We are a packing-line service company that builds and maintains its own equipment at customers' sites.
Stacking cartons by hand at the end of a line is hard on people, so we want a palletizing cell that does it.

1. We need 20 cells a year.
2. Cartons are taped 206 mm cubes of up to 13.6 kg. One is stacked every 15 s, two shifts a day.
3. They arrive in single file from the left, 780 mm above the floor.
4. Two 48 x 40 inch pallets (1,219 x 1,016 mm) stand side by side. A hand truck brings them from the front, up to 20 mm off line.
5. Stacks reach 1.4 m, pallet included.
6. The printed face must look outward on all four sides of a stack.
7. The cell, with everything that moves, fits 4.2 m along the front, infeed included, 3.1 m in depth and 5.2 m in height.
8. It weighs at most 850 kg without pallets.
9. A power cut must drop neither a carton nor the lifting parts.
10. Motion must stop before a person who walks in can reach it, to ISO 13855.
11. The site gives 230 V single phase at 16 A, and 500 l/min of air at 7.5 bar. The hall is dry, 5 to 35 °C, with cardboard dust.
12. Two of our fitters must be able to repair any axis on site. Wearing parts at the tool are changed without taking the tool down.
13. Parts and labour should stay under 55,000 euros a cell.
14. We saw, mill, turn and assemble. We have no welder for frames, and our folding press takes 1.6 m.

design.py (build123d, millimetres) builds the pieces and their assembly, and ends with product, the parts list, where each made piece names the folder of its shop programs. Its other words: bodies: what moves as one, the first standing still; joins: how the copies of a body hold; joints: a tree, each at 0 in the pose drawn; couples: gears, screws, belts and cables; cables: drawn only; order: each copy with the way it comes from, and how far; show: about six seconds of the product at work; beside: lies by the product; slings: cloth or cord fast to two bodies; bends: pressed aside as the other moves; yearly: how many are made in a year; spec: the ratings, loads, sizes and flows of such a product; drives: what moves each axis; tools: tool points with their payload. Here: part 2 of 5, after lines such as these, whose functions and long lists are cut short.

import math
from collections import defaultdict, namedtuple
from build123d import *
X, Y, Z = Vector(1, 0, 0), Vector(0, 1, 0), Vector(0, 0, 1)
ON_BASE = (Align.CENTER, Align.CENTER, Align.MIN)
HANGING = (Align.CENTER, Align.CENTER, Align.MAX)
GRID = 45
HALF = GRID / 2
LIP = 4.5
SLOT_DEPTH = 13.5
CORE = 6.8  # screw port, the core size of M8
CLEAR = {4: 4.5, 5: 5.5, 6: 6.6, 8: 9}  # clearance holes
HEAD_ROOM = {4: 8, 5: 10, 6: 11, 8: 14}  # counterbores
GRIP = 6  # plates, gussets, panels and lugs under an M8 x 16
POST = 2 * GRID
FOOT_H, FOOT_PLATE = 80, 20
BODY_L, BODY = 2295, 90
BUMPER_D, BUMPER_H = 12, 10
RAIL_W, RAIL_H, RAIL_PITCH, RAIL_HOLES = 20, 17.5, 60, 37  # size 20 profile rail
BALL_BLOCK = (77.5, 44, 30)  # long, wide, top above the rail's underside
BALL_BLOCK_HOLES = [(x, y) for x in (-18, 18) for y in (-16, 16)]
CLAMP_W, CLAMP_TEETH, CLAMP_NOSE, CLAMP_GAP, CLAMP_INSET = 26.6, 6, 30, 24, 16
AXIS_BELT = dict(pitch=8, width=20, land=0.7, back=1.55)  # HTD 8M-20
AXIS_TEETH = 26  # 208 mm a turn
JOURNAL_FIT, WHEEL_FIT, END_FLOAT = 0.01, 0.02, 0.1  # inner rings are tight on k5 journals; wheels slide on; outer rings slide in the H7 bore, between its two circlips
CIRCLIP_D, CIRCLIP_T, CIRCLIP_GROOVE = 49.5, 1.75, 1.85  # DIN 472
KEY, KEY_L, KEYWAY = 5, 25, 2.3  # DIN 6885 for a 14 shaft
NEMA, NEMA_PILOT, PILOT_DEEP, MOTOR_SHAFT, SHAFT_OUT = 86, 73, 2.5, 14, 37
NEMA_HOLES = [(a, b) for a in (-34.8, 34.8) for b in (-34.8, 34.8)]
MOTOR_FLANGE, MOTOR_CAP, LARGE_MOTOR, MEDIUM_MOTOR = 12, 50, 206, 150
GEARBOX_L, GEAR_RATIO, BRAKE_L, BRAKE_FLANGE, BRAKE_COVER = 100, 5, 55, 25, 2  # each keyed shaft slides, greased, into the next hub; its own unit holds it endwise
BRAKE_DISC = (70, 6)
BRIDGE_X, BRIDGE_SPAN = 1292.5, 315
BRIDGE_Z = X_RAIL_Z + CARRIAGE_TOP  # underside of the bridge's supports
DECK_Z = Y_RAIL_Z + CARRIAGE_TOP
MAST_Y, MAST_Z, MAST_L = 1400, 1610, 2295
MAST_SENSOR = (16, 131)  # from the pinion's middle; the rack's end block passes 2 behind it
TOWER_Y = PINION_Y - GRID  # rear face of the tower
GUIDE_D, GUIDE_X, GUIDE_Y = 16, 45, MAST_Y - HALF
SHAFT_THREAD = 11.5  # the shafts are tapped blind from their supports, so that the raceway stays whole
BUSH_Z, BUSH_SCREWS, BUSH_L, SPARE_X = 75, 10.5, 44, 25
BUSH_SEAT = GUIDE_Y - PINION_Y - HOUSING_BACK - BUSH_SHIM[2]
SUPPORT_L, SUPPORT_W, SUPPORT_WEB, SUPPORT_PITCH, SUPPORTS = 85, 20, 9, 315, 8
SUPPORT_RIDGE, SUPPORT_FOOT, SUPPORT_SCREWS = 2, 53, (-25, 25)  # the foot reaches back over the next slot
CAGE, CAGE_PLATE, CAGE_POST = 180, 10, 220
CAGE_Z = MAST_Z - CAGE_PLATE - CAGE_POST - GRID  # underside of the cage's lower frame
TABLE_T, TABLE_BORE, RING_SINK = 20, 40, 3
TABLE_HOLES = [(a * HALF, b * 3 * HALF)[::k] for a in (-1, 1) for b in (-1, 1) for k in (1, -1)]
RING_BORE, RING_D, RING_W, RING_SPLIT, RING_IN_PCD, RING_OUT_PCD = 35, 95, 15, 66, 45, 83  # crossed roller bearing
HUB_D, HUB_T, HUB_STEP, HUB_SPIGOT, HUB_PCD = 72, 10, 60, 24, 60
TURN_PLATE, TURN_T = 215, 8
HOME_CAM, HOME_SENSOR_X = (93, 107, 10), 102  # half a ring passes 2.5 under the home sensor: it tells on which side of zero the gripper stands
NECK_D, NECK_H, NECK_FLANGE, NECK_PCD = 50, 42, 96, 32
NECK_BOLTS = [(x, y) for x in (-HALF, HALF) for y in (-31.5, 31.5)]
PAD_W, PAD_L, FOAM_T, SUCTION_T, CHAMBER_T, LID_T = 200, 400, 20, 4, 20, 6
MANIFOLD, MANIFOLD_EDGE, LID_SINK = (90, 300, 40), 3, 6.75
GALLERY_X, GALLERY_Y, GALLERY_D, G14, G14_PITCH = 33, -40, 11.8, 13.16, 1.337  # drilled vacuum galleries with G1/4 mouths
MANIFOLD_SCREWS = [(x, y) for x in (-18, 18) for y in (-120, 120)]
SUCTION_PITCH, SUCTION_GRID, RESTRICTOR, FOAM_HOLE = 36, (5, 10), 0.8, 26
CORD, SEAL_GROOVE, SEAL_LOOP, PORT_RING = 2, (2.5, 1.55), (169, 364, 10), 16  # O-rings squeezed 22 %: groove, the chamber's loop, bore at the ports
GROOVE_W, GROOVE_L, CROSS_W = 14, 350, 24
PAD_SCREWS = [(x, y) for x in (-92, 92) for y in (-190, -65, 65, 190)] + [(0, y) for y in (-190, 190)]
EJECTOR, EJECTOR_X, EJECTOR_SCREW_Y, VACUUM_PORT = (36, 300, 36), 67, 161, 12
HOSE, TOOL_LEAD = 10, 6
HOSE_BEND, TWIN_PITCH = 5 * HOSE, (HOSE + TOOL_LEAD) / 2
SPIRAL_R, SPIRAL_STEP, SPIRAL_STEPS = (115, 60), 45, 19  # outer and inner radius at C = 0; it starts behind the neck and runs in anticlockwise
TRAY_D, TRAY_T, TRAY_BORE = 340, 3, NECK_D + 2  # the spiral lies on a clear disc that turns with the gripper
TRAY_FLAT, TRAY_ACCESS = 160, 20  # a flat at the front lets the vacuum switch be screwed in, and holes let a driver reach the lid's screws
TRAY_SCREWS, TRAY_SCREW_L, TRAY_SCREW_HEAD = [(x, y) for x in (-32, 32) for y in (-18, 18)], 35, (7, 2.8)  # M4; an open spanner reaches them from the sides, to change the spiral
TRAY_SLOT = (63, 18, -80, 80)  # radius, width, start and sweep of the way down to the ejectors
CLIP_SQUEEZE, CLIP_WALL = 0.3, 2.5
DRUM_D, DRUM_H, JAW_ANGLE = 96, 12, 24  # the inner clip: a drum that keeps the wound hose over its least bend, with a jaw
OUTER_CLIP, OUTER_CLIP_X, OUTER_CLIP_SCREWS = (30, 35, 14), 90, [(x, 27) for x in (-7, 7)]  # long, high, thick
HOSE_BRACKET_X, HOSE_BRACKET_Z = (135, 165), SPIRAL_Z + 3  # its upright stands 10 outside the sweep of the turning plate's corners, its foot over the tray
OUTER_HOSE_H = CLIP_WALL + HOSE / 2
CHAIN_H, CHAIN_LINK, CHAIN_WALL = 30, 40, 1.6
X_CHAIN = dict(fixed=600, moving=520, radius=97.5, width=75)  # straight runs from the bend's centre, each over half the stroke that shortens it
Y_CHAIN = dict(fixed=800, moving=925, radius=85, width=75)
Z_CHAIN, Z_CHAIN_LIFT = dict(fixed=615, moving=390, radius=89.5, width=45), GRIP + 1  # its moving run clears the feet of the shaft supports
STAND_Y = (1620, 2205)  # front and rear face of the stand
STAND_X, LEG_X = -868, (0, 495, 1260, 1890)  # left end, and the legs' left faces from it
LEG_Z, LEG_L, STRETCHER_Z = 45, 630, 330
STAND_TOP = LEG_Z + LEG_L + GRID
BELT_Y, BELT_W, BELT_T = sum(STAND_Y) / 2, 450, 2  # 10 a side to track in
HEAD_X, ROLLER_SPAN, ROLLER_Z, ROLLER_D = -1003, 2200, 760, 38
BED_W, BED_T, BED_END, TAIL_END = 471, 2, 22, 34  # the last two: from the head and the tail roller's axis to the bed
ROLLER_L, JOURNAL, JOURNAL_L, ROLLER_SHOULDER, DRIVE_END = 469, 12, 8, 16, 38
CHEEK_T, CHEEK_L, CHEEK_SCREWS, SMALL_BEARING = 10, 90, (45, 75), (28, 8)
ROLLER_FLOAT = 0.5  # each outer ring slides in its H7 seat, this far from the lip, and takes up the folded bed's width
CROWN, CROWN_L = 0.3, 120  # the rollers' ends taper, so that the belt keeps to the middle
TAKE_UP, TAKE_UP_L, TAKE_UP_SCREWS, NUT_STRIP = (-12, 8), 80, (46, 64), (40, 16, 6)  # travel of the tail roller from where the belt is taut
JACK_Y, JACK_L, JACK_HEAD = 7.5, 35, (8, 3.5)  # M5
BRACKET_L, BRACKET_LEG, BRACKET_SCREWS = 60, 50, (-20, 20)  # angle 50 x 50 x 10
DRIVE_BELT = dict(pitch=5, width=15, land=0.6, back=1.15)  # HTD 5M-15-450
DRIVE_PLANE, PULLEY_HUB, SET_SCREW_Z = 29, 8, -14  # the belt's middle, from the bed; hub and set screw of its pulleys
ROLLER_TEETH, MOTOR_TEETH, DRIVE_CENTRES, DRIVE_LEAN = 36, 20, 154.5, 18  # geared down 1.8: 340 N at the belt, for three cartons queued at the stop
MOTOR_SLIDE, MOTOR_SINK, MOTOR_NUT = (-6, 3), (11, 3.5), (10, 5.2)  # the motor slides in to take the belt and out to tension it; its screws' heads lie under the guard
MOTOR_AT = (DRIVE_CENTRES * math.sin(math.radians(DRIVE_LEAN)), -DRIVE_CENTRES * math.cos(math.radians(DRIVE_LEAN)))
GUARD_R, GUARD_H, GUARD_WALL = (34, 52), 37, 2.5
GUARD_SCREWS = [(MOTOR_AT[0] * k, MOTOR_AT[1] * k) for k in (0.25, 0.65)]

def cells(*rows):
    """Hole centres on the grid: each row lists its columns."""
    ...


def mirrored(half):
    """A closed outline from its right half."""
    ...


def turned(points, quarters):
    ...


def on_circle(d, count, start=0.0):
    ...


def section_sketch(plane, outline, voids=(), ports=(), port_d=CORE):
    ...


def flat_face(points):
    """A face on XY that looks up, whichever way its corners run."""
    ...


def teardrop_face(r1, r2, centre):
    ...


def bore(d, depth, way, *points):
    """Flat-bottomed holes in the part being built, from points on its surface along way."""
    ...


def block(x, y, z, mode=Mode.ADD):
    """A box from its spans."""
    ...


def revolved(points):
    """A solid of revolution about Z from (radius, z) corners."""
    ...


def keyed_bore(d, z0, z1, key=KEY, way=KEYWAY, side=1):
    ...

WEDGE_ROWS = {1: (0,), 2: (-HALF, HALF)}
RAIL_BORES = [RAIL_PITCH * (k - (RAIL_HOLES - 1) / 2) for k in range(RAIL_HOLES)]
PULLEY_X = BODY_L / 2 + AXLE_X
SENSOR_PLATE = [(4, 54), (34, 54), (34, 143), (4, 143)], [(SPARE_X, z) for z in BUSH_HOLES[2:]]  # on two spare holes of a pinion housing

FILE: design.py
def make_sensor_plate():
    with BuildPart() as flat:
        extrude(section_sketch(Plane.XY, SENSOR_PLATE[0], (), SENSOR_PLATE[1], CLEAR[6]), amount=GRIP)
        bore(12, GRIP, Z, (*MAST_SENSOR, 0))
    return flat.part


def support_section():
    """Across the mast's face, and out from it. A ridge lies in the slot's mouth, a vee takes the shaft, and the foot passes under the bushings."""
    seat, web = GUIDE_X - HALF - GUIDE_D / 2 / math.cos(math.radians(20)), SUPPORT_WEB / 2
    rim = seat + web * math.tan(math.radians(20))
    return [(0, seat), (web, rim), (web, GRIP), (SUPPORT_FOOT, GRIP), (SUPPORT_FOOT, 0), (7, 0), (5, -SUPPORT_RIDGE), (-5, -SUPPORT_RIDGE), (-7, 0), (-SUPPORT_W / 2, 0), (-SUPPORT_W / 2, 4), (-web, 5), (-web, rim)]


def make_shaft_support():
    with BuildPart() as support:
        extrude(section_sketch(Plane.YZ, support_section()), amount=SUPPORT_L / 2, both=True)
        bore(CLEAR[5], GRID, Z, *[(x, 0, -LIP) for x in SUPPORT_SCREWS])
        with Locations(*[(x, GRID, GRIP) for x in SUPPORT_SCREWS]):
            CounterSinkHole(CLEAR[5] / 2, SUNK_HEADS[5][0] / 2, counter_sink_angle=90)
    return support.part


# ======================================================================== rotary axis and gripper

def square(side):
    return mirrored([(side / 2, -side / 2), (side / 2, side / 2)])


CAGE_CORNERS = [(a * 3 * HALF, b * 3 * HALF) for a in (-1, 1) for b in (-1, 1)]
CAGE_HOLES, CABLE_HOLE = CAGE_CORNERS + [(0, -HALF), (0, HALF)], (0, 68, 26)
TURN_TAPS = [(a * 3 * HALF, b * GRID) for a in (-1, 1) for b in (-1, 1)]
HUB_TAPS = on_circle(HUB_PCD, 4, 22.5)
PAD_CORNER = 8
SUCTION_X = [SUCTION_PITCH * (i - (SUCTION_GRID[0] - 1) / 2) for i in range(SUCTION_GRID[0])]
SUCTION_HOLES = [(x, SUCTION_PITCH * (j - (SUCTION_GRID[1] - 1) / 2)) for x in SUCTION_X for j in range(SUCTION_GRID[1])]
EJECTOR_SCREWS = [(a * EJECTOR_X, b * EJECTOR_SCREW_Y) for a in (-1, 1) for b in (-1, 1)]
NECK_TAPS = on_circle(NECK_PCD, 4, 45)
TRAY_ACCESS_AT = [p for p in PAD_SCREWS if math.hypot(*p) < TRAY_D / 2]
HOSE_BRACKET_BOLTS = cells((1, 2))
LID_PORTS = [(s * x, y) for x, y in ((EJECTOR_X, 0), (GALLERY_X, GALLERY_Y)) for s in (-1, 1)]
CAM_TAPS = [p for k, p in enumerate(on_circle(HOME_CAM[0] + HOME_CAM[1], 24)) if k in (1, 6, 11)]


def make_cage_plate():
    with BuildPart() as flat:
        extrude(section_sketch(Plane.XY, square(CAGE), (), CAGE_HOLES, CLEAR[8]), amount=CAGE_PLATE)
        bore(CABLE_HOLE[2], CAGE_PLATE, Z, (*CABLE_HOLE[:2], 0))
    return flat.part


def make_rotary_table():
    with BuildPart() as table:
        Box(CAGE, CAGE, TABLE_T, align=ON_BASE)
        bore(TABLE_BORE, TABLE_T, Z, (0, 0, 0))
        bore(RING_D, RING_SINK, Z, (0, 0, 0))
        bore(RING_SPLIT + 7, RING_SINK + 1, Z, (0, 0, 0))  # clear of the inner ring
        bore(NEMA_PILOT, PILOT_DEEP, -Z, (0, 0, TABLE_T))
        bore(4, 12.5, Z, *[(*p, RING_SINK) for p in on_circle(RING_OUT_PCD, 8, 22.5)])
        bore(6, 11.5, -Z, *[(*p, TABLE_T) for p in NEMA_HOLES])
        bore(CLEAR[8], TABLE_T, Z, *[(*p, 0) for p in TABLE_HOLES])
        bore(HEAD_ROOM[8], TABLE_T - GRIP, Z, *[(*p, 0) for p in TABLE_HOLES])
    return table.part


def make_rotary_hub():
    r, top = RING_BORE / 2, HUB_T + HUB_SPIGOT
    with BuildPart() as hub:
        revolved([(0, 0), (HUB_D / 2, 0), (HUB_D / 2, HUB_T - 1), (HUB_STEP / 2, HUB_T - 1), (HUB_STEP / 2, HUB_T), (r, HUB_T), (r, top - 0.5), (r - 0.5, top), (0, top)])
        keyed_bore(MOTOR_SHAFT, 0, top)
        bore(CLEAR[4], HUB_T, Z, *[(*p, 0) for p in on_circle(RING_IN_PCD, 8)])
        bore(HEAD_ROOM[4], 4.5, Z, *[(*p, 0) for p in on_circle(RING_IN_PCD, 8)])
        bore(5, HUB_T, Z, *[(*p, 0) for p in HUB_TAPS])
    return hub.part


def make_turning_plate():
    with BuildPart() as flat:
        extrude(section_sketch(Plane.XY, square(TURN_PLATE), (), TURN_TAPS, 8), amount=TURN_T)
        with Locations(Plane(z_dir=-Z, origin=(0, 0, 0), x_dir=X)), Locations(*[(x, -y) for x, y in HUB_TAPS + CAM_TAPS]):
            CounterSinkHole(CLEAR[5] / 2, SUNK_HEADS[5][0] / 2, counter_sink_angle=90)
    return flat.part


def make_home_cam():
    inner, outer, thick = HOME_CAM
    with BuildPart() as cam:
        Cylinder(outer, thick, align=ON_BASE)
        Hole(inner)
        block((-outer, outer), (-outer, 0), (0, thick), Mode.SUBTRACT)
        bore(5, thick, Z, *[(*p, 0) for p in CAM_TAPS])
    return cam.part


def make_neck():
    with BuildPart() as neck:
        revolved([(0, 0), (NECK_D / 2, 0), (NECK_D / 2, NECK_H - GRIP), (NECK_FLANGE / 2, NECK_H - GRIP), (NECK_FLANGE / 2, NECK_H), (0, NECK_H)])
        bore(CLEAR[8], GRIP, -Z, *[(*p, NECK_H) for p in NECK_BOLTS])
        bore(6, 16, Z, *[(*p, 0) for p in NECK_TAPS])
    return neck.part


GALLERY_L = MANIFOLD[1] / 2 + GALLERY_Y + 5


def make_manifold():
    wide, long, high = MANIFOLD
    mouths = [(s * GALLERY_X, -long / 2, high / 2) for s in (-1, 1)]
    with BuildPart() as manifold:
        Box(wide, long, high, align=ON_BASE)
        chamfer(manifold.edges().filter_by(Axis.Y).group_by(Axis.Z)[-1], MANIFOLD_EDGE)
        bore(CLEAR[6], high, Z, *[(*p, 0) for p in NECK_TAPS])
        bore(HEAD_ROOM[6], high - 8, Z, *[(*p, 0) for p in NECK_TAPS])
        bore(6, 16, Z, *[(*p, 0) for p in MANIFOLD_SCREWS])
        bore(4, 12.5, -Z, *[(*p, high) for p in TRAY_SCREWS])
        bore(GALLERY_D, GALLERY_L, Y, *mouths)
        bore(G14, 14.5, Y, *mouths)
        bore(5, high / 2, Z, *[(s * GALLERY_X, GALLERY_Y, 0) for s in (-1, 1)])  # down to the chamber
    return manifold.part


def make_hose_tray():
    radius, wide, start, sweep_angle = TRAY_SLOT
    with BuildPart() as tray:
        with BuildSketch():
            Circle(TRAY_D / 2)
            with BuildLine(mode=Mode.PRIVATE) as way:
                CenterArc((0, 0), radius, start, sweep_angle)
            SlotArc(way.edge(), wide, mode=Mode.SUBTRACT)
        extrude(amount=TRAY_T)
        block((-TRAY_D, TRAY_D), (-TRAY_D, -TRAY_FLAT), (0, TRAY_T), Mode.SUBTRACT)
        bore(TRAY_BORE, TRAY_T, Z, (0, 0, 0))
        bore(TRAY_ACCESS, TRAY_T, Z, *[(*p, 0) for p in TRAY_ACCESS_AT])
        bore(CLEAR[4], TRAY_T, Z, *[(*p, 0) for p in TRAY_SCREWS])
    return tray.part


def make_inner_hose_clip():
    """Its jaw presses hose and cable down on the tray."""
    r, hose_z = SPIRAL_R[1], HOSE / 2 - CLIP_SQUEEZE
    root, tip, high = DRUM_D / 2 - CLIP_WALL, r + HOSE / 2 + CLIP_WALL, HOSE + TOOL_LEAD + CLIP_WALL
    with BuildPart() as clip:
        Cylinder(DRUM_D / 2, DRUM_H, align=ON_BASE)
        with BuildSketch(Plane((0, 0, 0), x_dir=-Y, z_dir=-X)):
            Polygon((root, 0), (tip, 0), (tip, high), (DRUM_D / 2, high), (root, DRUM_H), align=None)
            with Locations((r, 0)):
                SlotCenterToCenter(2 * hose_z, HOSE, rotation=90, mode=Mode.SUBTRACT)
                SlotCenterToCenter(2 * (hose_z + TWIN_PITCH - CLIP_SQUEEZE), TOOL_LEAD, rotation=90, mode=Mode.SUBTRACT)
        revolve(axis=-Axis.Z, revolution_arc=JAW_ANGLE)
        bore(TRAY_BORE, DRUM_H, Z, (0, 0, 0))
        bore(CLEAR[4], DRUM_H, Z, *[(*p, 0) for p in TRAY_SCREWS])
    return clip.part


def make_outer_hose_clip():
    """Its two grooves press hose and cable on the bracket."""
    long, high, thick = OUTER_CLIP
    with BuildPart() as clip:
        block((-long / 2, long / 2), (0, high), (0, thick))
        with BuildSketch(Plane.YZ):
            for d, y in ((HOSE, OUTER_HOSE_H), (TOOL_LEAD, OUTER_HOSE_H + TWIN_PITCH - CLIP_SQUEEZE)):
                with Locations((y, 0)):
                    SlotOverall(2 * (d - CLIP_SQUEEZE), d, rotation=90)
        extrude(amount=long, both=True, mode=Mode.SUBTRACT)
        bore(CLEAR[4], thick, Z, *[(*p, 0) for p in OUTER_CLIP_SCREWS])
    return clip.part


def make_hose_bracket():
    """It hangs behind the cage and leads hose and cable round the turning plate. The origin is on the rotary axis, level with the cage's underside."""
    (inner, outer), (long, high, _) = HOSE_BRACKET_X, OUTER_CLIP
    toe, sole, wide = OUTER_CLIP_X - long / 2, HOSE_BRACKET_Z - CAGE_Z, outer - inner
    with BuildPart() as bracket:
        with BuildSketch() as outline:
            add(flat_face([(GRID, 0), (inner, 0), (inner, sole + high), (toe, sole + high), (toe, sole), (inner, sole), (outer, sole + wide), (outer, GRID), (GRID, GRID)]))
            fillet(outline.vertices(), GRIP / 2)
        extrude(amount=GRIP)
        bore(CLEAR[8], GRIP, Z, *[(*p, 0) for p in HOSE_BRACKET_BOLTS])
        bore(4, GRIP, Z, *[(OUTER_CLIP_X + x, sole + y, 0) for x, y in OUTER_CLIP_SCREWS])
    return bracket.part


def pad_sketch(holes, d):
    with BuildSketch(mode=Mode.PRIVATE) as pad:
        RectangleRounded(PAD_W, PAD_L, PAD_CORNER)
        with Locations(*holes):
            Circle(d / 2, mode=Mode.SUBTRACT)
    return pad.sketch


def make_gripper_lid():
    with BuildPart() as lid:
        extrude(pad_sketch(PAD_SCREWS, CLEAR[4]), amount=LID_T)
        bore(VACUUM_PORT, LID_T, Z, *[(s * EJECTOR_X, 0, 0) for s in (-1, 1)])
        bore(GRIP, LID_T, Z, *[(s * GALLERY_X, GALLERY_Y, 0) for s in (-1, 1)])
        bore(5, LID_T, Z, *[(*p, 0) for p in EJECTOR_SCREWS])
        with BuildSketch(Plane.XY.offset(LID_T)), Locations(*LID_PORTS):  # an O-ring's groove round each port
            Circle(PORT_RING / 2 + SEAL_GROOVE[0])
            Circle(PORT_RING / 2, mode=Mode.SUBTRACT)
        extrude(amount=-SEAL_GROOVE[1], mode=Mode.SUBTRACT)
        with Locations(Plane(z_dir=-Z, origin=(0, 0, 0), x_dir=X)), Locations(*MANIFOLD_SCREWS):
            CounterSinkHole(CLEAR[6] / 2, LID_SINK, counter_sink_angle=90)
    return lid.part


def make_vacuum_chamber():
    """Five grooves, one over each row of suction holes, joined under the ejectors. An O-ring runs round them in each face."""
    wide, deep = SEAL_GROOVE
    with BuildPart() as chamber:
        extrude(pad_sketch(PAD_SCREWS, CLEAR[4]), amount=CHAMBER_T)
        with BuildSketch():
            with Locations(*[(x, 0) for x in SUCTION_X]):
                SlotOverall(GROOVE_L, GROOVE_W, rotation=90)
            Rectangle(2 * SUCTION_X[-1], CROSS_W)
        extrude(amount=CHAMBER_T, mode=Mode.SUBTRACT)
        with BuildSketch(Plane.XY, Plane.XY.offset(CHAMBER_T - deep)):
            for s, mode in ((1, Mode.ADD), (-1, Mode.SUBTRACT)):
                RectangleRounded(SEAL_LOOP[0] + s * wide, SEAL_LOOP[1] + s * wide, SEAL_LOOP[2] + s * wide / 2, mode=mode)
        extrude(amount=deep, mode=Mode.SUBTRACT)
    return chamber.part


def make_suction_plate():
    with BuildPart() as flat:
        extrude(pad_sketch(SUCTION_HOLES, RESTRICTOR), amount=SUCTION_T)
        bore(4, SUCTION_T, Z, *[(*p, 0) for p in PAD_SCREWS])
    return flat.part


def make_foam_pad():
    with BuildPart() as foam:
        extrude(pad_sketch(SUCTION_HOLES, FOAM_HOLE), amount=FOAM_T)
    return foam.part


def angle_section(flat, upright, wall):
    return [(0, 0), (flat, 0), (flat, wall), (wall, wall), (wall, upright), (0, upright)]


SENSOR_BRACKET, SENSOR_BRACKET_L, SENSOR_BRACKET_BOLT = (60, 40, GRIP), 44, 28  # an angle 60 x 40 x 6
HOME_SENSOR = (GRID, POST + HALF - HOME_SENSOR_X)


def make_sensor_bracket():
    with BuildPart() as bracket:
        extrude(section_sketch(Plane.XZ, angle_section(*SENSOR_BRACKET)), amount=SENSOR_BRACKET_L / 2, both=True)
        bore(12, GRIP, Z, (*HOME_SENSOR, 0))
        bore(CLEAR[8], GRIP, X, (0, 0, SENSOR_BRACKET_BOLT))
    return bracket.part


# ======================================================================== conveyor

BED_BRACKETS = [STAND_X + x + GRID - HEAD_X for x in LEG_X]  # from the head roller
BED_SCREWS = [*CHEEK_SCREWS, *[x + s for x in BED_BRACKETS for s in BRACKET_SCREWS], *[ROLLER_SPAN - x for x in TAKE_UP_SCREWS]]
BED_JOINT = BED_BRACKETS[2]  # the bed's two lengths butt under the belt, between the third pair of brackets


def bed_length(start, end):
    """A folded channel; the origin is on the head roller's axis."""
    with BuildPart() as bed:
        with BuildSketch(Plane.YZ.offset(start)) as section:
            Rectangle(BED_W, ROLLER_D)
            fillet(section.vertices().group_by(Axis.Y)[-1], 2 * BED_T)
            with BuildSketch(mode=Mode.SUBTRACT) as inside:
                with Locations((0, -BED_T)):
                    Rectangle(BED_W - 2 * BED_T, ROLLER_D)
                fillet(inside.vertices().group_by(Axis.Y)[-1], BED_T)
        extrude(amount=end - start)
        bore(CLEAR[6], BED_W, Y, *[(x, -BED_W / 2, 0) for x in BED_SCREWS if start < x < end])
    return bed.part


def make_conveyor_bed():
    return bed_length(BED_END, BED_JOINT)


def make_bed_extension():
    return bed_length(BED_JOINT, ROLLER_SPAN - TAIL_END)


ROLLER_KEY, ROLLER_KEY_Z = (4, 20, 2.5), 25  # wide, long, deep; its middle, from the bed


def roller(drive_end):
    r, j, s, end = ROLLER_D / 2, (JOURNAL + JOURNAL_FIT) / 2, ROLLER_SHOULDER / 2, BED_W / 2
    side = lambda length: [(r, ROLLER_L / 2 - CROWN_L), (r - CROWN, ROLLER_L / 2), (s, ROLLER_L / 2), (s, end), (j, end), (j, end + length - 0.5), (j - 0.5, end + length), (0, end + length)]
    with BuildPart() as drum:
        revolved([(a, -z) for a, z in side(JOURNAL_L)[::-1]] + side(drive_end))
    return drum.part


def make_tail_roller():
    return roller(JOURNAL_L)


def make_head_roller():
    wide, long, deep = ROLLER_KEY
    with BuildPart() as drum:
        add(roller(DRIVE_END))
        with BuildSketch(Plane.YZ.offset(JOURNAL / 2 - deep)):
            with Locations((0, BED_W / 2 + ROLLER_KEY_Z)):
                SlotOverall(long, wide, rotation=90)
        extrude(amount=wide, mode=Mode.SUBTRACT)
    return drum.part


def roller_seat(screws=CHEEK_SCREWS):
    bore(SMALL_BEARING[0], SMALL_BEARING[1] + ROLLER_FLOAT, Z, (0, 0, 0))
    bore(SMALL_BEARING[0] - 4, CHEEK_T, Z, (0, 0, 0))
    for x in screws:
        bore(6, CHEEK_T, Z, (x, 0, 0))


def make_roller_cheek():
    """z = 0 on the face toward the bed."""
    with BuildPart() as cheek:
        block((-BED_END, CHEEK_L), (-ROLLER_D / 2, ROLLER_D / 2), (0, CHEEK_T))
        roller_seat()
    return cheek.part


TAKE_UP_SLOT = (TAKE_UP_SCREWS[0] + TAKE_UP[0], TAKE_UP_SCREWS[1] + TAKE_UP[1])


def make_take_up_cheek():
    """A jack screw in its end bears on the last bed bracket and tensions the belt; two screws in the slot then clamp it from outside."""
    near, far = TAKE_UP_SLOT
    with BuildPart() as cheek:
        block((-BED_END, TAKE_UP_L), (-ROLLER_D / 2, ROLLER_D / 2), (0, CHEEK_T))
        roller_seat(screws=())
        with BuildSketch(), Locations(((near + far) / 2, 0)):
            SlotCenterToCenter(far - near, CLEAR[6])
        extrude(amount=CHEEK_T, mode=Mode.SUBTRACT)
        bore(5, JACK_L, -X, (TAKE_UP_L, JACK_Y, CHEEK_T / 2))
    return cheek.part


def make_nut_strip():
    with BuildPart() as strip:
        with Locations((sum(TAKE_UP_SCREWS) / 2, 0)):
            Box(*NUT_STRIP, align=ON_BASE)
        bore(6, NUT_STRIP[2], Z, *[(x, 0, 0) for x in TAKE_UP_SCREWS])
    return strip.part


DRIVE_PLATE = [(-38, 36), (-38, -25), (MOTOR_AT[0] - 54, MOTOR_AT[1] - 30), (MOTOR_AT[0] - 40, MOTOR_AT[1] - 54), (MOTOR_AT[0] + 54, MOTOR_AT[1] - 54), (MOTOR_AT[0] + 54, MOTOR_AT[1] + 40),
               (CHEEK_L, -ROLLER_D / 2), (CHEEK_L, ROLLER_D / 2), (38, ROLLER_D / 2), (20, 36)]


MOTOR_WAY, PILOT_WAY = 24, NEMA_PILOT + 0.2


def slide_ends(point=(0, 0)):
    """Where a point of the conveyor's motor lies at both ends of its slide."""
    return [tuple(p + m * (1 + s / DRIVE_CENTRES) for p, m in zip(point, MOTOR_AT)) for s in MOTOR_SLIDE]


def motor_slots(wide, z0, z1, points=((0, 0),)):
    with BuildSketch(Plane.XY.offset(z0), mode=Mode.PRIVATE) as slots:
        with Locations(*[(Vector(a) + Vector(b)) / 2 for a, b in map(slide_ends, points)]):
            SlotCenterToCenter(MOTOR_SLIDE[1] - MOTOR_SLIDE[0], wide, rotation=DRIVE_LEAN - 90)
    extrude(slots.sketch, amount=z1 - z0, mode=Mode.SUBTRACT)


def make_drive_plate():
    with BuildPart() as flat:
        extrude(section_sketch(Plane.XY, DRIVE_PLATE), amount=CHEEK_T)
        roller_seat()
        motor_slots(PILOT_WAY, 0, PILOT_DEEP)
        motor_slots(MOTOR_WAY, 0, CHEEK_T)
        motor_slots(CLEAR[6], 0, CHEEK_T, NEMA_HOLES)
        motor_slots(MOTOR_SINK[0], CHEEK_T - MOTOR_SINK[1], CHEEK_T, NEMA_HOLES)
        bore(4, CHEEK_T, Z, *[(*p, 0) for p in GUARD_SCREWS])
    return flat.part


def make_belt_guard():
    with BuildPart() as guard:
        extrude(teardrop_face(*GUARD_R, MOTOR_AT), amount=GUARD_H, dir=Z)
        fillet(guard.edges().group_by(Axis.Z)[-1], GUARD_WALL)
        extrude(teardrop_face(*[r - GUARD_WALL for r in GUARD_R], MOTOR_AT), amount=GUARD_H - GUARD_WALL, dir=Z, mode=Mode.SUBTRACT)
        with Locations(*GUARD_SCREWS):
            Cylinder(6.5, GUARD_H - 1, align=ON_BASE)
        bore(CLEAR[4], GUARD_H, Z, *[(*p, 0) for p in GUARD_SCREWS])
        bore(HEAD_ROOM[4], GUARD_H, Z, *[(*p, 22) for p in GUARD_SCREWS])
    return guard.part


BRACKET_REACH = BELT_Y - BED_W / 2 - STAND_Y[0] - HALF  # from the bed's flange to the stand's slot
BRACKET = (BRACKET_LEG, BRACKET_LEG, CHEEK_T)


def make_bed_bracket():
    with BuildPart() as bracket:
        extrude(section_sketch(Plane.XZ, angle_section(*BRACKET)), amount=BRACKET_L / 2, both=True)
        bore(CLEAR[8], CHEEK_T, Z, (BRACKET_REACH, 0, 0))
        bore(6, CHEEK_T, X, *[(0, y, ROLLER_Z - STAND_TOP) for y in BRACKET_SCREWS])
    return bracket.part


# ======================================================================== bought parts

CAP_HEADS = {4: (7, 3), 5: (8.5, 4), 6: (10, 5), 8: (13, 6)}  # diameter, key
BUTTON_HEADS = {4: (7.6, 2.2, 2.5), 5: (9.5, 2.75, 3), 6: (10.5, 3.3, 4), 8: (14, 4.4, 5)}  # diameter, height, key
SUNK_HEADS = {5: (11.2, 3), 6: (13.4, 4)}
CAP_SCREWS = [(4, 20), (4, 30), (5, 10), (5, 16), (5, 25), (5, 35), (5, 75), (5, 90), (6, 20), (6, 25), (6, 90), (6, 100), (6, 120), (8, 16), (8, 25), (8, 35), (8, 50), (8, 130)]
LOCKED_SCREWS = [(4, 20), (5, 10), (5, 25), (5, 35), (5, 75), (5, 90)]  # with thread lock: they turn, carry the mast, tension a belt, clamp acetal or close a hole into the vacuum
BUTTON_SCREWS = [(4, 6), (4, 10), (5, 10), (6, 10), (6, 16), (6, 25), (8, 16), (8, 20)]
FLANGED_SCREWS = {(6, 20): (13.6, 1.2), (8, 16): (17.8, 1.5)}  # the collar of ISO 7380-2
SUNK_SCREWS = [(5, 16), (6, 16)]


def hexagon(across, z0, z1, mode=Mode.ADD):
    add(Solid.extrude(flat_face(on_circle(across / math.cos(math.pi / 6), 6)).moved(Pos(0, 0, z0)), (0, 0, z1 - z0)), mode=mode)


def make_cap_screw(d, length):
    head, key = CAP_HEADS[d]
    with BuildPart() as screw:
        revolved([(0, -length), (d / 2, -length), (d / 2, 0), (head / 2, 0), (head / 2, d), (0, d)])
        hexagon(key, d / 2, d, Mode.SUBTRACT)
    return screw.part


def make_button_screw(d, length):
    head, high, key = BUTTON_HEADS[d]
    with BuildPart() as screw:
        revolved([(0, -length), (d / 2, -length), (d / 2, 0), (head / 2, 0), (head / 2, high / 4), (head * 0.26, high), (0, high)])
        hexagon(key, high / 3, high, Mode.SUBTRACT)
    return screw.part


def make_flanged_screw(d, length):
    collar, thick = FLANGED_SCREWS[d, length]
    with BuildPart() as screw:
        add(make_button_screw(d, length))
        add(make_ring(d, collar, thick))
    return screw.part

def make_jack_screw():
    with BuildPart() as screw:
        Cylinder(2.5, JACK_L, align=HANGING)
        hexagon(JACK_HEAD[0], 0, JACK_HEAD[1])
    return screw.part


def make_tray_screw():
    with BuildPart() as screw:
        Cylinder(2, TRAY_SCREW_L, align=HANGING)
        hexagon(TRAY_SCREW_HEAD[0], 0, TRAY_SCREW_HEAD[1])
    return screw.part


def make_sunk_screw(d, length):
    head, key = SUNK_HEADS[d]
    with BuildPart() as screw:
        revolved([(0, -length), (d / 2, -length), (d / 2, (d - head) / 2), (head / 2, 0), (0, 0)])
        hexagon(key, -d / 2.5, 0, Mode.SUBTRACT)
    return screw.part


def make_set_screw(d, length):
    with BuildPart() as screw:
        Cylinder(d / 2, length, align=HANGING)
        hexagon(d / 2, -d / 2, 0, Mode.SUBTRACT)
    return screw.part


def make_square_nut():
    across, high = MOTOR_NUT
    with BuildPart() as nut:
        Box(across, across, high, align=ON_BASE)
        Hole(3)
    return nut.part


NUT_NECK, NUT_BODY, NUT_ENDS, NUT_BALL = 1.8, 7.5, (8, 14), 4  # between the slot's lips, behind them, and past the threads


def make_slot_nut(d, holes=(0,)):
    """It is rolled in from the front; its sprung ball bears on the slot's floor and keeps it in its place."""
    start, end = holes[0] - NUT_ENDS[0], holes[-1] + NUT_ENDS[len(holes) == 1]
    with BuildPart() as nut:
        extrude(section_sketch(Plane.YZ.offset(start), mirrored([(5, -NUT_BODY), (7.5, -5), (7.5, 0), (4.85, 0), (4.85, NUT_NECK)])), amount=end - start)
        bore(d, GRID, Z, *[(x, 0, -10) for x in holes])
        with Locations((end - NUT_BALL if len(holes) == 1 else 0, 0, LIP - SLOT_DEPTH + NUT_BALL / 2)):
            Sphere(NUT_BALL / 2)
    return nut.part


PEG_FIT, PEG_L, PEG_FLAT = 0.05, 10, 1.5


def make_end_cap(wide):
    with BuildPart() as cap:
        Box(wide * GRID, GRID, 3, align=ON_BASE)
        with Locations(*[(x, 0) for x in WEDGE_ROWS[wide]]):
            Cylinder((CORE + PEG_FIT) / 2, PEG_L, align=HANGING)
        for x in WEDGE_ROWS[wide][1:]:  # the second peg has two flats, so that its pitch may stray
            for s in (-1, 1):
                block((x + s * PEG_FLAT, x + s * CORE), (-CORE, CORE), (-PEG_L, 0), Mode.SUBTRACT)
    return cap.part


FEET = {"Frame": (115, 16, FOOT_H), "Conveyor": (70, 8, LEG_Z)}  # base, thread, height under what it carries


def make_foot_base(kind):
    base, d, _ = FEET[kind]
    with BuildPart() as foot:
        revolved([(0, 0), (base / 2, 0), (base / 2, 9), (base / 2 - 6, 13), (d, 17), (0, 17)])
        bore(d, 9, -Z, (0, 0, 17))
    return foot.part


def make_foot_stud(kind):
    """With its spanner flats, and its lock nut drawn up."""
    _, d, high = FEET[kind]
    with BuildPart() as stud:
        revolved([(0, 8), (d / 2, 8), (d / 2, high + 2.5 * d), (0, high + 2.5 * d)])
        hexagon(1.5 * d, 19, 19 + 0.7 * d)
        hexagon(1.5 * d, high - d / 2, high)
    return stud.part


def make_ring(bore_d, outside, width):
    with BuildPart() as ring:
        Cylinder(outside / 2, width, align=ON_BASE)
        Hole(bore_d / 2)
    return ring.part


def make_port_ring():
    with BuildPart() as ring:
        Torus((PORT_RING + CORD) / 2, CORD / 2)
    return ring.part


def make_chamber_ring():
    """An O-ring as it lies in its groove."""
    wide, long, radius = SEAL_LOOP
    with BuildPart() as ring:
        with BuildLine() as path:
            FilletPolyline(*mirrored([(wide / 2, -long / 2), (wide / 2, long / 2)]), radius=radius, close=True)
        with BuildSketch(Plane(path.line @ 0, z_dir=path.line % 0)):
            Circle(CORD / 2)
        sweep()
    return ring.part


def make_grommet():
    r = CABLE_HOLE[2] / 2
    with BuildPart() as grommet:
        revolved([(r - 3, -2), (r, -2), (r + 0.8, 0), (r, 0), (r, CAGE_PLATE), (r + 3, CAGE_PLATE), (r + 3, CAGE_PLATE + 2), (r - 3, CAGE_PLATE + 2)])
    return grommet.part


def make_circlip():
    with BuildPart() as clip:
        add(make_ring(CIRCLIP_D - 8.5, CIRCLIP_D, CIRCLIP_T))
        block((0, CIRCLIP_D), (-3.6, 3.6), (0, CIRCLIP_T), Mode.SUBTRACT)
        bore(2.5, CIRCLIP_T, Z, (21.6, -6, 0), (21.6, 6, 0))
    return clip.part


def make_key(wide, long, high):
    with BuildPart() as key:
        with BuildSketch():
            SlotOverall(long, wide)
        extrude(amount=high)
    return key.part


def make_roller_ring(inner):
    with BuildPart() as ring:
        add(make_ring(RING_BORE, RING_SPLIT - 0.06, RING_W) if inner else make_ring(RING_SPLIT + 0.06, RING_D, RING_W))
        holes = [(*p, 0) for p in (on_circle(RING_IN_PCD, 8) if inner else on_circle(RING_OUT_PCD, 8, 22.5))]
        bore(4 if inner else CLEAR[4], RING_W, Z, *holes)
        if not inner:
            bore(HEAD_ROOM[4], 4.4, Z, *holes)
    return ring.part


def rail_section(play):
    w, n, h = RAIL_W / 2 + play, 7.3 + play, RAIL_H
    return mirrored([(w, -play), (w, 0.45 * h), (n, 0.58 * h), (n, 0.68 * h), (w, 0.8 * h), (w, h + play)])


def make_profile_rail():
    with BuildPart() as rail:
        extrude(section_sketch(Plane.YZ, rail_section(0)), amount=BODY_L / 2 - 1, both=True)
        bore(6, RAIL_H, Z, *[(x, 0, 0) for x in RAIL_BORES])
        bore(9.5, RAIL_H, Z, *[(x, 0, RAIL_H / 2) for x in RAIL_BORES])
    return rail.part


def make_ball_block():
    long, wide, top = BALL_BLOCK
    with BuildPart() as slider:
        block((-25, 25), (-wide / 2, wide / 2), (4.6, top))
        block((-long / 2, long / 2), (0.6 - wide / 2, wide / 2 - 0.6), (4.6, top - 1.2))  # end caps with their seals
        extrude(section_sketch(Plane.YZ, rail_section(0.08)), amount=long, both=True, mode=Mode.SUBTRACT)
        bore(5, 7, -Z, *[(*p, top) for p in BALL_BLOCK_HOLES])
    return slider.part


def make_ball_bushing():
    """Open toward the shaft's supports, at -x."""
    seat = BUSH_SEAT
    with BuildPart() as bushing:
        extrude(section_sketch(Plane.XY, [(-15.5, -seat), (18.5, -seat), (18.5, 12), (11.5, 19), (-15.5, 19)], (), [(0, 0)], GUIDE_D + 0.05), amount=BUSH_L / 2, both=True)
        block((-GRID, 0), (-5.5, 5.5), (-BUSH_L, BUSH_L), Mode.SUBTRACT)
        bore(6, 13, Y, *[(0, -seat, s * BUSH_SCREWS) for s in (-1, 1)])
    return bushing.part


SUPPORT_Z = [GRID + k * SUPPORT_PITCH for k in range(SUPPORTS)]
SHAFT_TAPS = [z + s for z in SUPPORT_Z for s in SUPPORT_SCREWS]


def make_guide_shaft():
    with BuildPart() as shaft:
        Cylinder(GUIDE_D / 2, MAST_L, align=ON_BASE)
        bore(5, SHAFT_THREAD, X, *[(-GUIDE_D / 2, 0, z) for z in SHAFT_TAPS])
    return shaft.part


def pitch_radius(belt, teeth):
    return teeth * belt["pitch"] / (2 * math.pi)


def tooth_points(belt, play=0.0):
    """One tooth: along the belt, and out from the pitch line."""
    p, land = belt["pitch"], -belt["land"]
    half = [(0.17 * p + play, land - 0.4 * p - play), (0.31 * p + play, land - 0.7 * play)]
    return [(-u, h) for u, h in half[::-1]] + half


def make_pulley(belt, teeth, shaft, half, key, way, side, flanges=True):
    """A groove lies on +x."""
    r, face = pitch_radius(belt, teeth), belt["width"] / 2 + 1
    rim = [((r + h) * math.cos(t), (r + h) * math.sin(t)) for k in range(teeth) for u, h in tooth_points(belt, 0.2) for t in [(k * belt["pitch"] + u) / r]]
    with BuildPart() as pulley:
        Cylinder(min(shaft / 2 + 6, r - 5), 2 * half)
        if flanges:
            add([Solid.make_cylinder(r + 2.5, 1.5, Plane((0, 0, z))) for z in (face, -face - 1.5)])
        extrude(section_sketch(Plane.XY.offset(-face), rim), amount=2 * face)
        keyed_bore(shaft, -half, half, key, way, side)
    return pulley.part


def make_hub_pulley(teeth, shaft, key, flanges):
    """A pulley of the conveyor's drive, with a set screw in its hub, a quarter turn from the keyway."""
    half = DRIVE_BELT["width"] / 2 + 2.5
    with BuildPart() as pulley:
        add(Solid.make_cylinder(shaft / 2 + 7.5, PULLEY_HUB, Plane((0, 0, -half - PULLEY_HUB))))
        keyed_bore(shaft, -half - PULLEY_HUB, -half, key, key * 0.46)
        bore(5, shaft + 2, Y, (0, 0, SET_SCREW_Z))
        add(make_pulley(DRIVE_BELT, teeth, shaft, half, key, key * 0.46, 1, flanges))
    return pulley.part


def belt_loop(r1, r2, centres):
    """The loop's length, and the point s along it (clockwise from the top of pulley 1) and h outside its pitch line."""
    a = math.asin((r1 - r2) / centres)
    run, wrap = centres * math.cos(a), r2 * (math.pi - 2 * a)
    length = 2 * run + wrap + r1 * (math.pi + 2 * a)

    def point(s, h):
        s %= length
        if s < run:
            return (r1 + h) * math.sin(a) + s * math.cos(a), (r1 + h) * math.cos(a) - s * math.sin(a)
        if s < run + wrap:
            t = math.pi / 2 - a - (s - run) / r2
            return centres + (r2 + h) * math.cos(t), (r2 + h) * math.sin(t)
        if s < 2 * run + wrap:
            s -= run + wrap
            return centres + (r2 + h) * math.sin(a) - s * math.cos(a), -(r2 + h) * math.cos(a) - s * math.sin(a)
        t = a - math.pi / 2 - (s - 2 * run - wrap) / r1
        return (r1 + h) * math.cos(t), (r1 + h) * math.sin(t)

    return length, run, point


def toothed_belt(belt, teeth, centres, start=0.0, gap=0):
    """Its first tooth is half a pitch past start."""
    r1, r2 = (pitch_radius(belt, n) for n in teeth)
    length, _, point = belt_loop(r1, r2, centres)
    inside = [point(start + (k + 0.5) * belt["pitch"] + u, h) for k in range(round(length / belt["pitch"])) for u, h in tooth_points(belt)]
    band = Face(teardrop_face(r1 + belt["back"], r2 + belt["back"], (centres, 0)).outer_wire(), [flat_face(inside).outer_wire()])
    if gap:
        band -= flat_face([(start - gap, 0), (start, 0), (start, 2 * r1), (start - gap, 2 * r1)])
    with BuildPart() as loop:
        add(Solid.extrude(band.face().moved(Pos(0, 0, -belt["width"] / 2)), Z * belt["width"]), clean=False)
    return loop.part


def clamp_gap(span):
    return (span - 2 * CLAMP_INSET) // AXIS_BELT["pitch"] * AXIS_BELT["pitch"]


def make_axis_belt(centre, span):
    return toothed_belt(AXIS_BELT, (AXIS_TEETH, AXIS_TEETH), 2 * PULLEY_X, PULLEY_X + centre + clamp_gap(span) / 2, clamp_gap(span))


def make_drive_belt():
    return toothed_belt(DRIVE_BELT, (ROLLER_TEETH, MOTOR_TEETH), DRIVE_CENTRES)


def make_conveyor_belt():
    with BuildPart() as belt:
        with BuildSketch(Plane.XZ), Locations((ROLLER_SPAN / 2, 0)):
            SlotCenterToCenter(ROLLER_SPAN, ROLLER_D + 2 * BELT_T)
            SlotCenterToCenter(ROLLER_SPAN, ROLLER_D, mode=Mode.SUBTRACT)
        extrude(amount=BELT_W / 2, both=True)
    return belt.part


def nema_block(z0, z1, notch=0):
    """A length of NEMA 34 case, with screw holes or with its corners notched for the screws' heads."""
    h = NEMA / 2
    corner = [(h, h - notch), (h - notch, h - notch), (h - notch, h)] if notch else [(h, h - 3), (h - 3, h)]
    extrude(section_sketch(Plane.XY.offset(z0), [p for k in range(4) for p in turned(corner, k)], (), () if notch else NEMA_HOLES, CLEAR[6]), amount=z1 - z0)


def nema_pilot():
    Cylinder(NEMA_PILOT / 2 - 0.02, 2, align=ON_BASE)


def keyed_shaft(inside):
    revolved([(0, -inside), (MOTOR_SHAFT / 2, -inside), (MOTOR_SHAFT / 2, SHAFT_OUT - 0.5), (MOTOR_SHAFT / 2 - 0.5, SHAFT_OUT), (0, SHAFT_OUT)])
    block((0, MOTOR_SHAFT / 2 + 2), (-KEY / 2, KEY / 2), (SHAFT_OUT - 3 - KEY_L, SHAFT_OUT - 3))


ROTOR_D, ROTOR_END = 50, 20
MOTOR_SOCKETS = [(a * 14, -NEMA / 2, b * 12) for a in (-1, 1) for b in (-1, 1)]  # power and encoder, brake, home sensor, end sensor


def socket(point, way, d=16, high=12):
    add(Solid.make_cylinder(d / 2, high, Plane(point, z_dir=way)))
    bore(d - 5, high - 4, -way, Vector(point) + way * high)


def make_motor(length):
    with BuildPart() as case:
        nema_block(-MOTOR_FLANGE, 0)
        nema_block(-length, -MOTOR_FLANGE, notch=14)
        nema_pilot()
        bore(MOTOR_SHAFT + 0.06, 2 + ROTOR_END, -Z, (0, 0, 2))
        bore(ROTOR_D + 0.6, length - MOTOR_CAP - ROTOR_END, -Z, (0, 0, -ROTOR_END))
        for s in (-1, 1):  # the seam of the encoder's cap
            block((-NEMA, NEMA), (s * (NEMA / 2 - 0.8), s * NEMA), (MOTOR_CAP - length, MOTOR_CAP - length + 1), Mode.SUBTRACT)
            block((s * (NEMA / 2 - 0.8), s * NEMA), (-NEMA, NEMA), (MOTOR_CAP - length, MOTOR_CAP - length + 1), Mode.SUBTRACT)
    return case.part


def make_motor_sockets():
    """The origin is on the motor's axis, in the middle of its cap."""
    with BuildPart() as sockets:
        block((-14, 14), (-NEMA / 2 - 1, -NEMA / 2), (-12, 12))
        for point, d in zip(MOTOR_SOCKETS, (22, 16, 16, 16)):
            socket(point, -Y, d)
    return sockets.part


def make_motor_shaft(length):
    with BuildPart() as shaft:
        keyed_shaft(ROTOR_END + 1)
        with Locations((0, 0, -ROTOR_END - 0.05)):
            Cylinder(ROTOR_D / 2, length - MOTOR_CAP - ROTOR_END - 0.1, align=HANGING)
    return shaft.part


def make_gearbox():
    with BuildPart() as case:
        nema_block(-GEARBOX_L, 0)
        nema_pilot()
        bore(MOTOR_SHAFT + 0.06, GEARBOX_L, -Z, (0, 0, 2))
        bore(26.06, GEARBOX_L / 2, Z, (0, 0, -GEARBOX_L))
        bore(60.6, 40, -Z, (0, 0, -20))
        bore(NEMA_PILOT, PILOT_DEEP, Z, (0, 0, -GEARBOX_L))
    return case.part


def make_gearbox_output():
    with BuildPart() as shaft:
        keyed_shaft(GEARBOX_L / 2)
        add(Solid.make_cylinder(30, 29.95, Plane((0, 0, -GEARBOX_L / 2))))  # the planet carrier
    return shaft.part


def shaft_socket(z0, z1):
    add(Solid.make_cylinder(13, z1 - z0 - 5, Plane((0, 0, z0 + 5))))
    keyed_bore(MOTOR_SHAFT, z0, z0 + SHAFT_OUT + 1)


def make_gearbox_input():
    with BuildPart() as hub:
        shaft_socket(-GEARBOX_L, -GEARBOX_L / 2 - 0.1)
        add(Solid.make_cylinder(16, 9.85, Plane((0, 0, -59.95))))  # the sun wheel
    return hub.part


def make_brake():
    with BuildPart() as case:
        nema_block(-BRAKE_L, 0)
        nema_pilot()
        bore(MOTOR_SHAFT + 0.06, BRAKE_L, -Z, (0, 0, 2))
        bore(26.06, 25, Z, (0, 0, -BRAKE_L))
        bore(BRAKE_DISC[0] + 0.6, BRAKE_DISC[1] + 0.1, Z, (0, 0, -BRAKE_L))
        socket((0, NEMA / 2, -BRAKE_L / 2), Y)
    return case.part


def make_brake_flange():
    with BuildPart() as flange:
        nema_block(-BRAKE_L - BRAKE_FLANGE, -BRAKE_L)
        bore(26.06, BRAKE_FLANGE, -Z, (0, 0, -BRAKE_L))
        bore(NEMA_PILOT, PILOT_DEEP, Z, (0, 0, -BRAKE_L - BRAKE_FLANGE))
    return flange.part


def make_brake_rotor():
    with BuildPart() as rotor:
        keyed_shaft(BRAKE_L - 20)
        with Locations((0, 0, 0.05 - BRAKE_L)):  # the friction disc, between armature and flange
            Cylinder(BRAKE_DISC[0] / 2, BRAKE_DISC[1], align=ON_BASE)
        shaft_socket(-BRAKE_L - BRAKE_FLANGE, 24.9 - BRAKE_L)
    return rotor.part


SENSOR_REACH, SENSOR_TAIL = 30, 20


def make_proximity_sensor(reach=SENSOR_REACH):
    """Its lock nut is set reach behind its face."""
    with BuildPart() as sensor:
        revolved([(0, -reach), (6, -reach), (6, SENSOR_TAIL), (0, SENSOR_TAIL)])
        hexagon(17, 0, 4)
    return sensor.part


def make_plug(d):
    with BuildPart() as plug:
        Cylinder(d / 2, 8, align=HANGING)
        hexagon(6, -4, 0, Mode.SUBTRACT)
    return plug.part


def make_bumper():
    with BuildPart() as bumper:
        revolved([(0, -6), (2, -6), (2, 0), (BUMPER_D / 2, 0), (BUMPER_D / 2, BUMPER_H - 2), (BUMPER_D / 2 - 2, BUMPER_H), (0, BUMPER_H)])
    return bumper.part


def drag_chain(fixed, moving, radius, width):
    """The bend's centre is the origin; both runs lie along +x, the fixed one below. Cheeks with a notch at each joint, and two bars to a link."""
    length = fixed + math.pi * radius + moving

    def point(s, h):
        if s < fixed:
            return fixed - s, -radius - h
        t = (s - fixed) / radius
        return (-(radius + h) * math.sin(t), -(radius + h) * math.cos(t)) if t < math.pi else (s - fixed - math.pi * radius, radius + h)

    links = round(length / CHAIN_LINK)
    step, h = length / links, CHAIN_H / 2
    edge = lambda side: [point(0, side * h), *[point(k * step + u, side * v) for k in range(1, links) for u, v in ((-3, h), (0, h - 4), (3, h))], point(length, side * h)]
    cheek = flat_face(edge(1) + edge(-1)[::-1])
    bars = [flat_face([point(k * step + u, side * v) for u, v in ((5, h - 0.5), (step - 5, h - 0.5), (step - 5, h - CHAIN_WALL), (5, h - CHAIN_WALL))]) for k in range(links) for side in (-1, 1)]
    add([Solid.extrude(cheek.moved(Pos(0, 0, z)), Z * CHAIN_WALL) for z in (0, width - CHAIN_WALL)] + [Solid.extrude(bar.moved(Pos(0, 0, CHAIN_WALL)), Z * (width - 2 * CHAIN_WALL)) for bar in bars], clean=False)


def chain_foot(end, y0, y1, width, hole):
    """An end bracket that lies flat; its screw is hole = (past the chain's end, across)."""
    block((end - 2, end + hole[0] + 15), (y0, y1), (0, width))
    bore(CLEAR[8], y1 - y0, Y, (end + hole[0], y0, hole[1]))


CHAIN_FOOT = 17.5


def make_x_chain():
    c, h = X_CHAIN, CHAIN_H / 2
    with BuildPart() as chain:
        chain_foot(c["fixed"], -c["radius"] - h, GRIP - c["radius"] - h, c["width"], (CHAIN_FOOT, c["width"] / 2))
        chain_foot(c["moving"], c["radius"] - h / 2, c["radius"] - h / 2 + GRIP, c["width"], (HALF, c["width"] / 2))
        drag_chain(**c)
    return chain.part


Y_CHAIN_AT = (BRIDGE_X - BRIDGE_SPAN / 2 - GRID - GRIP - Y_CHAIN["width"], 350, BRIDGE_Z + GRID + CHAIN_H / 2 + Y_CHAIN["radius"])


def make_y_chain():
    c, h = Y_CHAIN, CHAIN_H / 2
    with BuildPart() as chain:
        chain_foot(c["fixed"], -c["radius"] - h, GRIP - c["radius"] - h, c["width"], (CHAIN_FOOT, c["width"] + GRIP - HALF))
        block((c["moving"] - 2, c["moving"] + 40), (c["radius"] - h, c["radius"] + h), (c["width"] - 4, c["width"]))  # a lug against the tower's cheek
        bore(CLEAR[8], 4, -Z, (TOWER_Y + HALF - Y_CHAIN_AT[1], DECK_Z + HALF - Y_CHAIN_AT[2], c["width"]))
        drag_chain(**c)
    return chain.part


def make_z_chain():
    c, h = Z_CHAIN, CHAIN_H / 2
    with BuildPart() as chain:
        chain_foot(c["fixed"], h - c["radius"] - 4, h - c["radius"], c["width"], (CHAIN_FOOT, HALF))
        face = c["radius"] + h + Z_CHAIN_LIFT  # the moving bracket is cranked down to the mast
        block((c["moving"] - 2, c["moving"] + 4), (c["radius"] + h - GRIP, face), (0, c["width"]))
        chain_foot(c["moving"], face - GRIP, face, c["width"], (CHAIN_FOOT, HALF))
        drag_chain(**c)
    return chain.part


def slab(wide, high, z0, z1, radius, centre=(0, 0), mode=Mode.ADD):
    with BuildSketch(Plane.XY.offset(z0), mode=Mode.PRIVATE) as sketch, Locations(centre):
        RectangleRounded(wide, high, radius)
    extrude(sketch.sketch, amount=z1 - z0, mode=mode)


def bolt_wells(*points):
    bore(CLEAR[8], GRIP, Z, *[(*p, 0) for p in points])
    bore(17, 3 * GRID, Z, *[(*p, GRIP) for p in points])


CONTROLLER_HOLES = [(a * 60, b * 172.5) for a in (-1, 1) for b in (-1, 1)]
CONTROLLER_SOCKETS, CONTROLLER_PORTS = ([(x, -172, z) for x in (-150, -120, -90, -15, 15, 90, 120, 150)] for z in (68, 30))  # drives and mains; I/O and safety
EARTH_STUD = (-50, -172, 30)


def make_controller():
    with BuildPart() as case:
        slab(360, 344, GRIP, 95, 14)
        for point in CONTROLLER_SOCKETS:
            socket(point, -Y, 20)
        for point in CONTROLLER_PORTS:
            socket(point, -Y, 13)
        socket(EARTH_STUD, -Y, 10)
        bolt_wells(*CONTROLLER_HOLES)
        with Locations((0, 0, 95)), GridLocations(20, 1, 16, 1):  # cooling ribs
            Box(8, 280, 6, align=HANGING, mode=Mode.SUBTRACT)
    return case.part


def make_controller_plate():
    with BuildPart() as back:
        slab(340, 370, 0, GRIP, 10)
        bolt_wells(*CONTROLLER_HOLES)
    return back.part


def make_earth_terminal():
    with BuildPart() as terminal:
        slab(18, 36, 0, GRIP, 3, (0, -6))
        block((-6, 6), (-24, -12), (GRIP, 12))
        bore(5, 8, Y, (0, -24, GRIP))
        bolt_wells((0, 0))
    return terminal.part


MODULE_HOLES = [(s * 80, -10) for s in (-1, 1)]
MODULE_SOCKETS = [(5, 28), (50, 28), (5, -5), (50, -5), (50, -40)]


def make_safety_module():
    with BuildPart() as case:
        slab(176, 130, 0, 41, 5)
        socket((-88, 15, 24), -X, 15, 30)  # the end plug of the safety chain
        bolt_wells(*MODULE_HOLES)
    return case.part


def make_safety_module_face():
    with BuildPart() as face:
        slab(176, 130, 41, 45, 5)
        bolt_wells(*MODULE_HOLES)
        for p in MODULE_SOCKETS:
            socket((*p, 45), Z, 18, 8)
        socket((-45, -35, 45), Z, 12, 5)  # the status lamp
    return face.part


PENDANT, SCREEN, SCREEN_X, PENDANT_BOSSES, STOP_AT = (300, 196, 30), (236, 152), -4, [(12, -5), (87, -5)], (133, 66)


def make_pendant():
    wide, high, thick = PENDANT
    with BuildPart() as case:
        slab(wide, high, 0, thick, 20)
        fillet(case.edges().group_by(Axis.Z)[-1], 4)
        slab(*SCREEN, thick - 3, thick, 3, (SCREEN_X, 0), Mode.SUBTRACT)
        with Locations(*PENDANT_BOSSES):
            Cylinder(9, GRIP, align=HANGING)
        bore(6, 16, Z, *[(*p, -GRIP) for p in PENDANT_BOSSES])
        socket((-30, -high / 2, thick / 2), -Y)
    return case.part


def make_pendant_screen():
    with BuildPart() as screen:
        slab(*[side - 3 for side in SCREEN], PENDANT[2] - 3, PENDANT[2] - 1, 3, (SCREEN_X, 0))
    return screen.part


def make_pendant_grip():
    with BuildPart() as grip:
        slab(24, 90, 2, 24, 6, (-PENDANT[0] / 2 - 12, -5))
    return grip.part


def make_stop_button():
    with BuildPart() as button:
        revolved([(0, 0), (10, 0), (10, 12), (16, 14), (16, 20), (11, 24), (0, 25)])
    return button.part


SCANNER_HOLES = [(s * 3 * HALF, 0) for s in (-1, 1)]
SCAN_Z, SCAN_DROP = 300, 51  # height of the field over the floor, and how far it lies under the bracket's screws


def make_scanner_bracket():
    with BuildPart() as bracket:
        slab(160, 40, 0, GRIP, 5)
        block((-54, 54), (-20, 60), (GRIP, 14))
        bolt_wells(*SCANNER_HOLES)
    return bracket.part


def make_scanner():
    with BuildPart() as case:
        with BuildSketch(Plane.XZ.offset(-60)), Locations((0, 68)):
            RectangleRounded(108, 108, 14)
        extrude(amount=82)
        socket((0, 60, 68), Y)
    return case.part


def make_scanner_window():
    with BuildPart() as hood:
        add(Solid.make_cone(50, 44, 58, Plane((0, -22, 68), z_dir=-Y)))
        add(Solid.make_cylinder(35, 14, Plane((0, -80, 68), z_dir=-Y)))
        bore(8, 1, Y, *[(x, -94, 68 + z) for x, z in on_circle(48, 8, 22.5)])  # sector lamps round the display
        block((-9, 9), (-94, -93), (61, 75), Mode.SUBTRACT)
    return hood.part


def make_scanner_rim():
    with BuildPart() as rim:
        add(Solid.make_cylinder(50, 13, Plane((0, -80, 68), z_dir=-Y)))
        bore(70, 13, -Y, (0, -80, 68))
    return rim.part


CURTAIN_L, CURTAIN_CAP, CURTAIN_W, CURTAIN_Z = 600, 80, 35, 1245
CURTAIN_HOLES = [(0, s * (CURTAIN_L + CURTAIN_CAP) / 2) for s in (-1, 1)]


def make_curtain_window():
    with BuildPart() as window:
        block((HALF + 6, HALF + CURTAIN_W - 6), (-CURTAIN_L / 2, CURTAIN_L / 2), (GRIP + CURTAIN_W - 2, GRIP + CURTAIN_W))
    return window.part


def make_light_curtain():
    with BuildPart() as bar:
        block((HALF, HALF + CURTAIN_W), (-CURTAIN_L / 2, CURTAIN_L / 2), (GRIP, GRIP + CURTAIN_W))
        fillet(bar.edges().filter_by(Axis.Y).group_by(Axis.Z)[-1], 5)
        add(make_curtain_window(), mode=Mode.SUBTRACT)
    return bar.part


def make_curtain_holder():
    """An end cap of the bar, with its lug."""
    with BuildPart() as holder:
        block((HALF + 2, HALF + CURTAIN_W - 2), (-CURTAIN_CAP / 2, CURTAIN_CAP / 2), (0, GRIP + CURTAIN_W - 2))
        block((-12, HALF + 2), (-15, 15), (0, GRIP))
        bolt_wells((0, 0))
    return holder.part


def make_photo_sensor():
    with BuildPart() as sensor:
        slab(50, 30, 0, 24, 3, (12, 0))
        bolt_wells((0, 0))
        socket((37, 0, 12), X, 12)
    return sensor.part


INFEED_SOCKET, MUTING_SOCKET = (-48, 0, 18), (0, 17.5, 11)
INFEED_SENSORS = ((-175, 1), (150, -1))  # along the side guide, and the way each is turned 45 degrees: their beams cross just behind the curtain


def make_infeed_sensor():
    """It looks along +x, over the screw that it swivels on."""
    with BuildPart() as sensor:
        slab(58, 20, 0, GRIP, 3, (-19, 0))
        slab(36, 20, GRIP, 32, 3, (-30, 0))
        bore(12, 1, -X, (-12, 0, 22))  # the lens
        socket(INFEED_SOCKET, -X, 12)
        bolt_wells((0, 0))
    return sensor.part


def make_muting_sensor():
    with BuildPart() as sensor:
        slab(40, 95, 0, 22, 4, (0, -30))
        bore(20, 1, -Z, (0, -GRID, 22))  # the lens
        socket(MUTING_SOCKET, Y, 12)
        bolt_wells((0, 0))
    return sensor.part


def make_reflector():
    with BuildPart() as reflector:
        slab(40, 95, 0, 8, 4, (0, -30))
        slab(34, 48, 7.5, 8, 2, (0, -38), Mode.SUBTRACT)  # the prisms' face
        bore(GRIP, 8, Z, (0, -70, 0))
        bolt_wells((0, 0))
    return reflector.part


AIR_HOLE, AIR_AXIS = (0, -50), GRIP + 25


def make_air_unit():
    """Shut-off valve, and filter-regulator with its bonnet above and its bowl below."""
    with BuildPart() as unit:
        slab(30, 90, 0, GRIP, 4, (0, -20))
        slab(48, 46, GRIP, GRIP + 50, 6, (-15, 0))
        slab(56, 52, GRIP, GRIP + 50, 6, (40, 0))
        add(Solid.make_cylinder(9, 20, Plane((0, 0, AIR_AXIS), z_dir=X)))
        add(Solid.make_cylinder(18, 85, Plane((42, 0, AIR_AXIS), z_dir=Y)))
        add(Solid.make_cone(21, 16, 100, Plane((42, 0, AIR_AXIS), z_dir=-Y)))
        socket((40, 0, GRIP + 50), Z, 30, 8)
        socket((68, 0, AIR_AXIS), X, 15)
        bolt_wells(AIR_HOLE)
        bore(10, 8, -Y, (-15, 23, AIR_AXIS))  # the valve's stem
        bore(14, 6, -Y, (-15, 15, AIR_AXIS))
    return unit.part


def make_air_knob():
    with BuildPart() as knob:
        add(Solid.make_cone(24, 21, 34, Plane((-15, 23, AIR_AXIS), z_dir=Y)))
        add([Solid.make_cylinder(d / 2, long, Plane((-15, y, AIR_AXIS), z_dir=-Y)) for d, long, y in ((10, 8, 23), (14, 6, 15))])
    return knob.part


VALVE_PORTS = [(-11, y, 8) for y in (-45, -20, 40)]  # air in, air out, plug


def make_dump_valve():
    with BuildPart() as valve:
        slab(22, 112, 0, 16, 2)
        block((-5, 5), (22, 32), (16, 34))
        add(Solid.make_cylinder(7, 52, Plane((0, 20, 38), z_dir=Y)))  # silencer
        for y in (-44, -22):  # one coil opens it, the other shuts it
            slab(20, 20, 16, 36, 2, (0, y))
        socket((0, -56, 8), -Y, 12)
        for point in VALVE_PORTS:
            socket(point, -X, 15)
        bolt_wells((0, 0))
    return valve.part


EJECTOR_PORTS = [(s * x, EJECTOR[1] / 2, z) for x, z in ((10, 11), (5.5, 23.5)) for s in (-1, 1)]  # air in and on, signals in and on
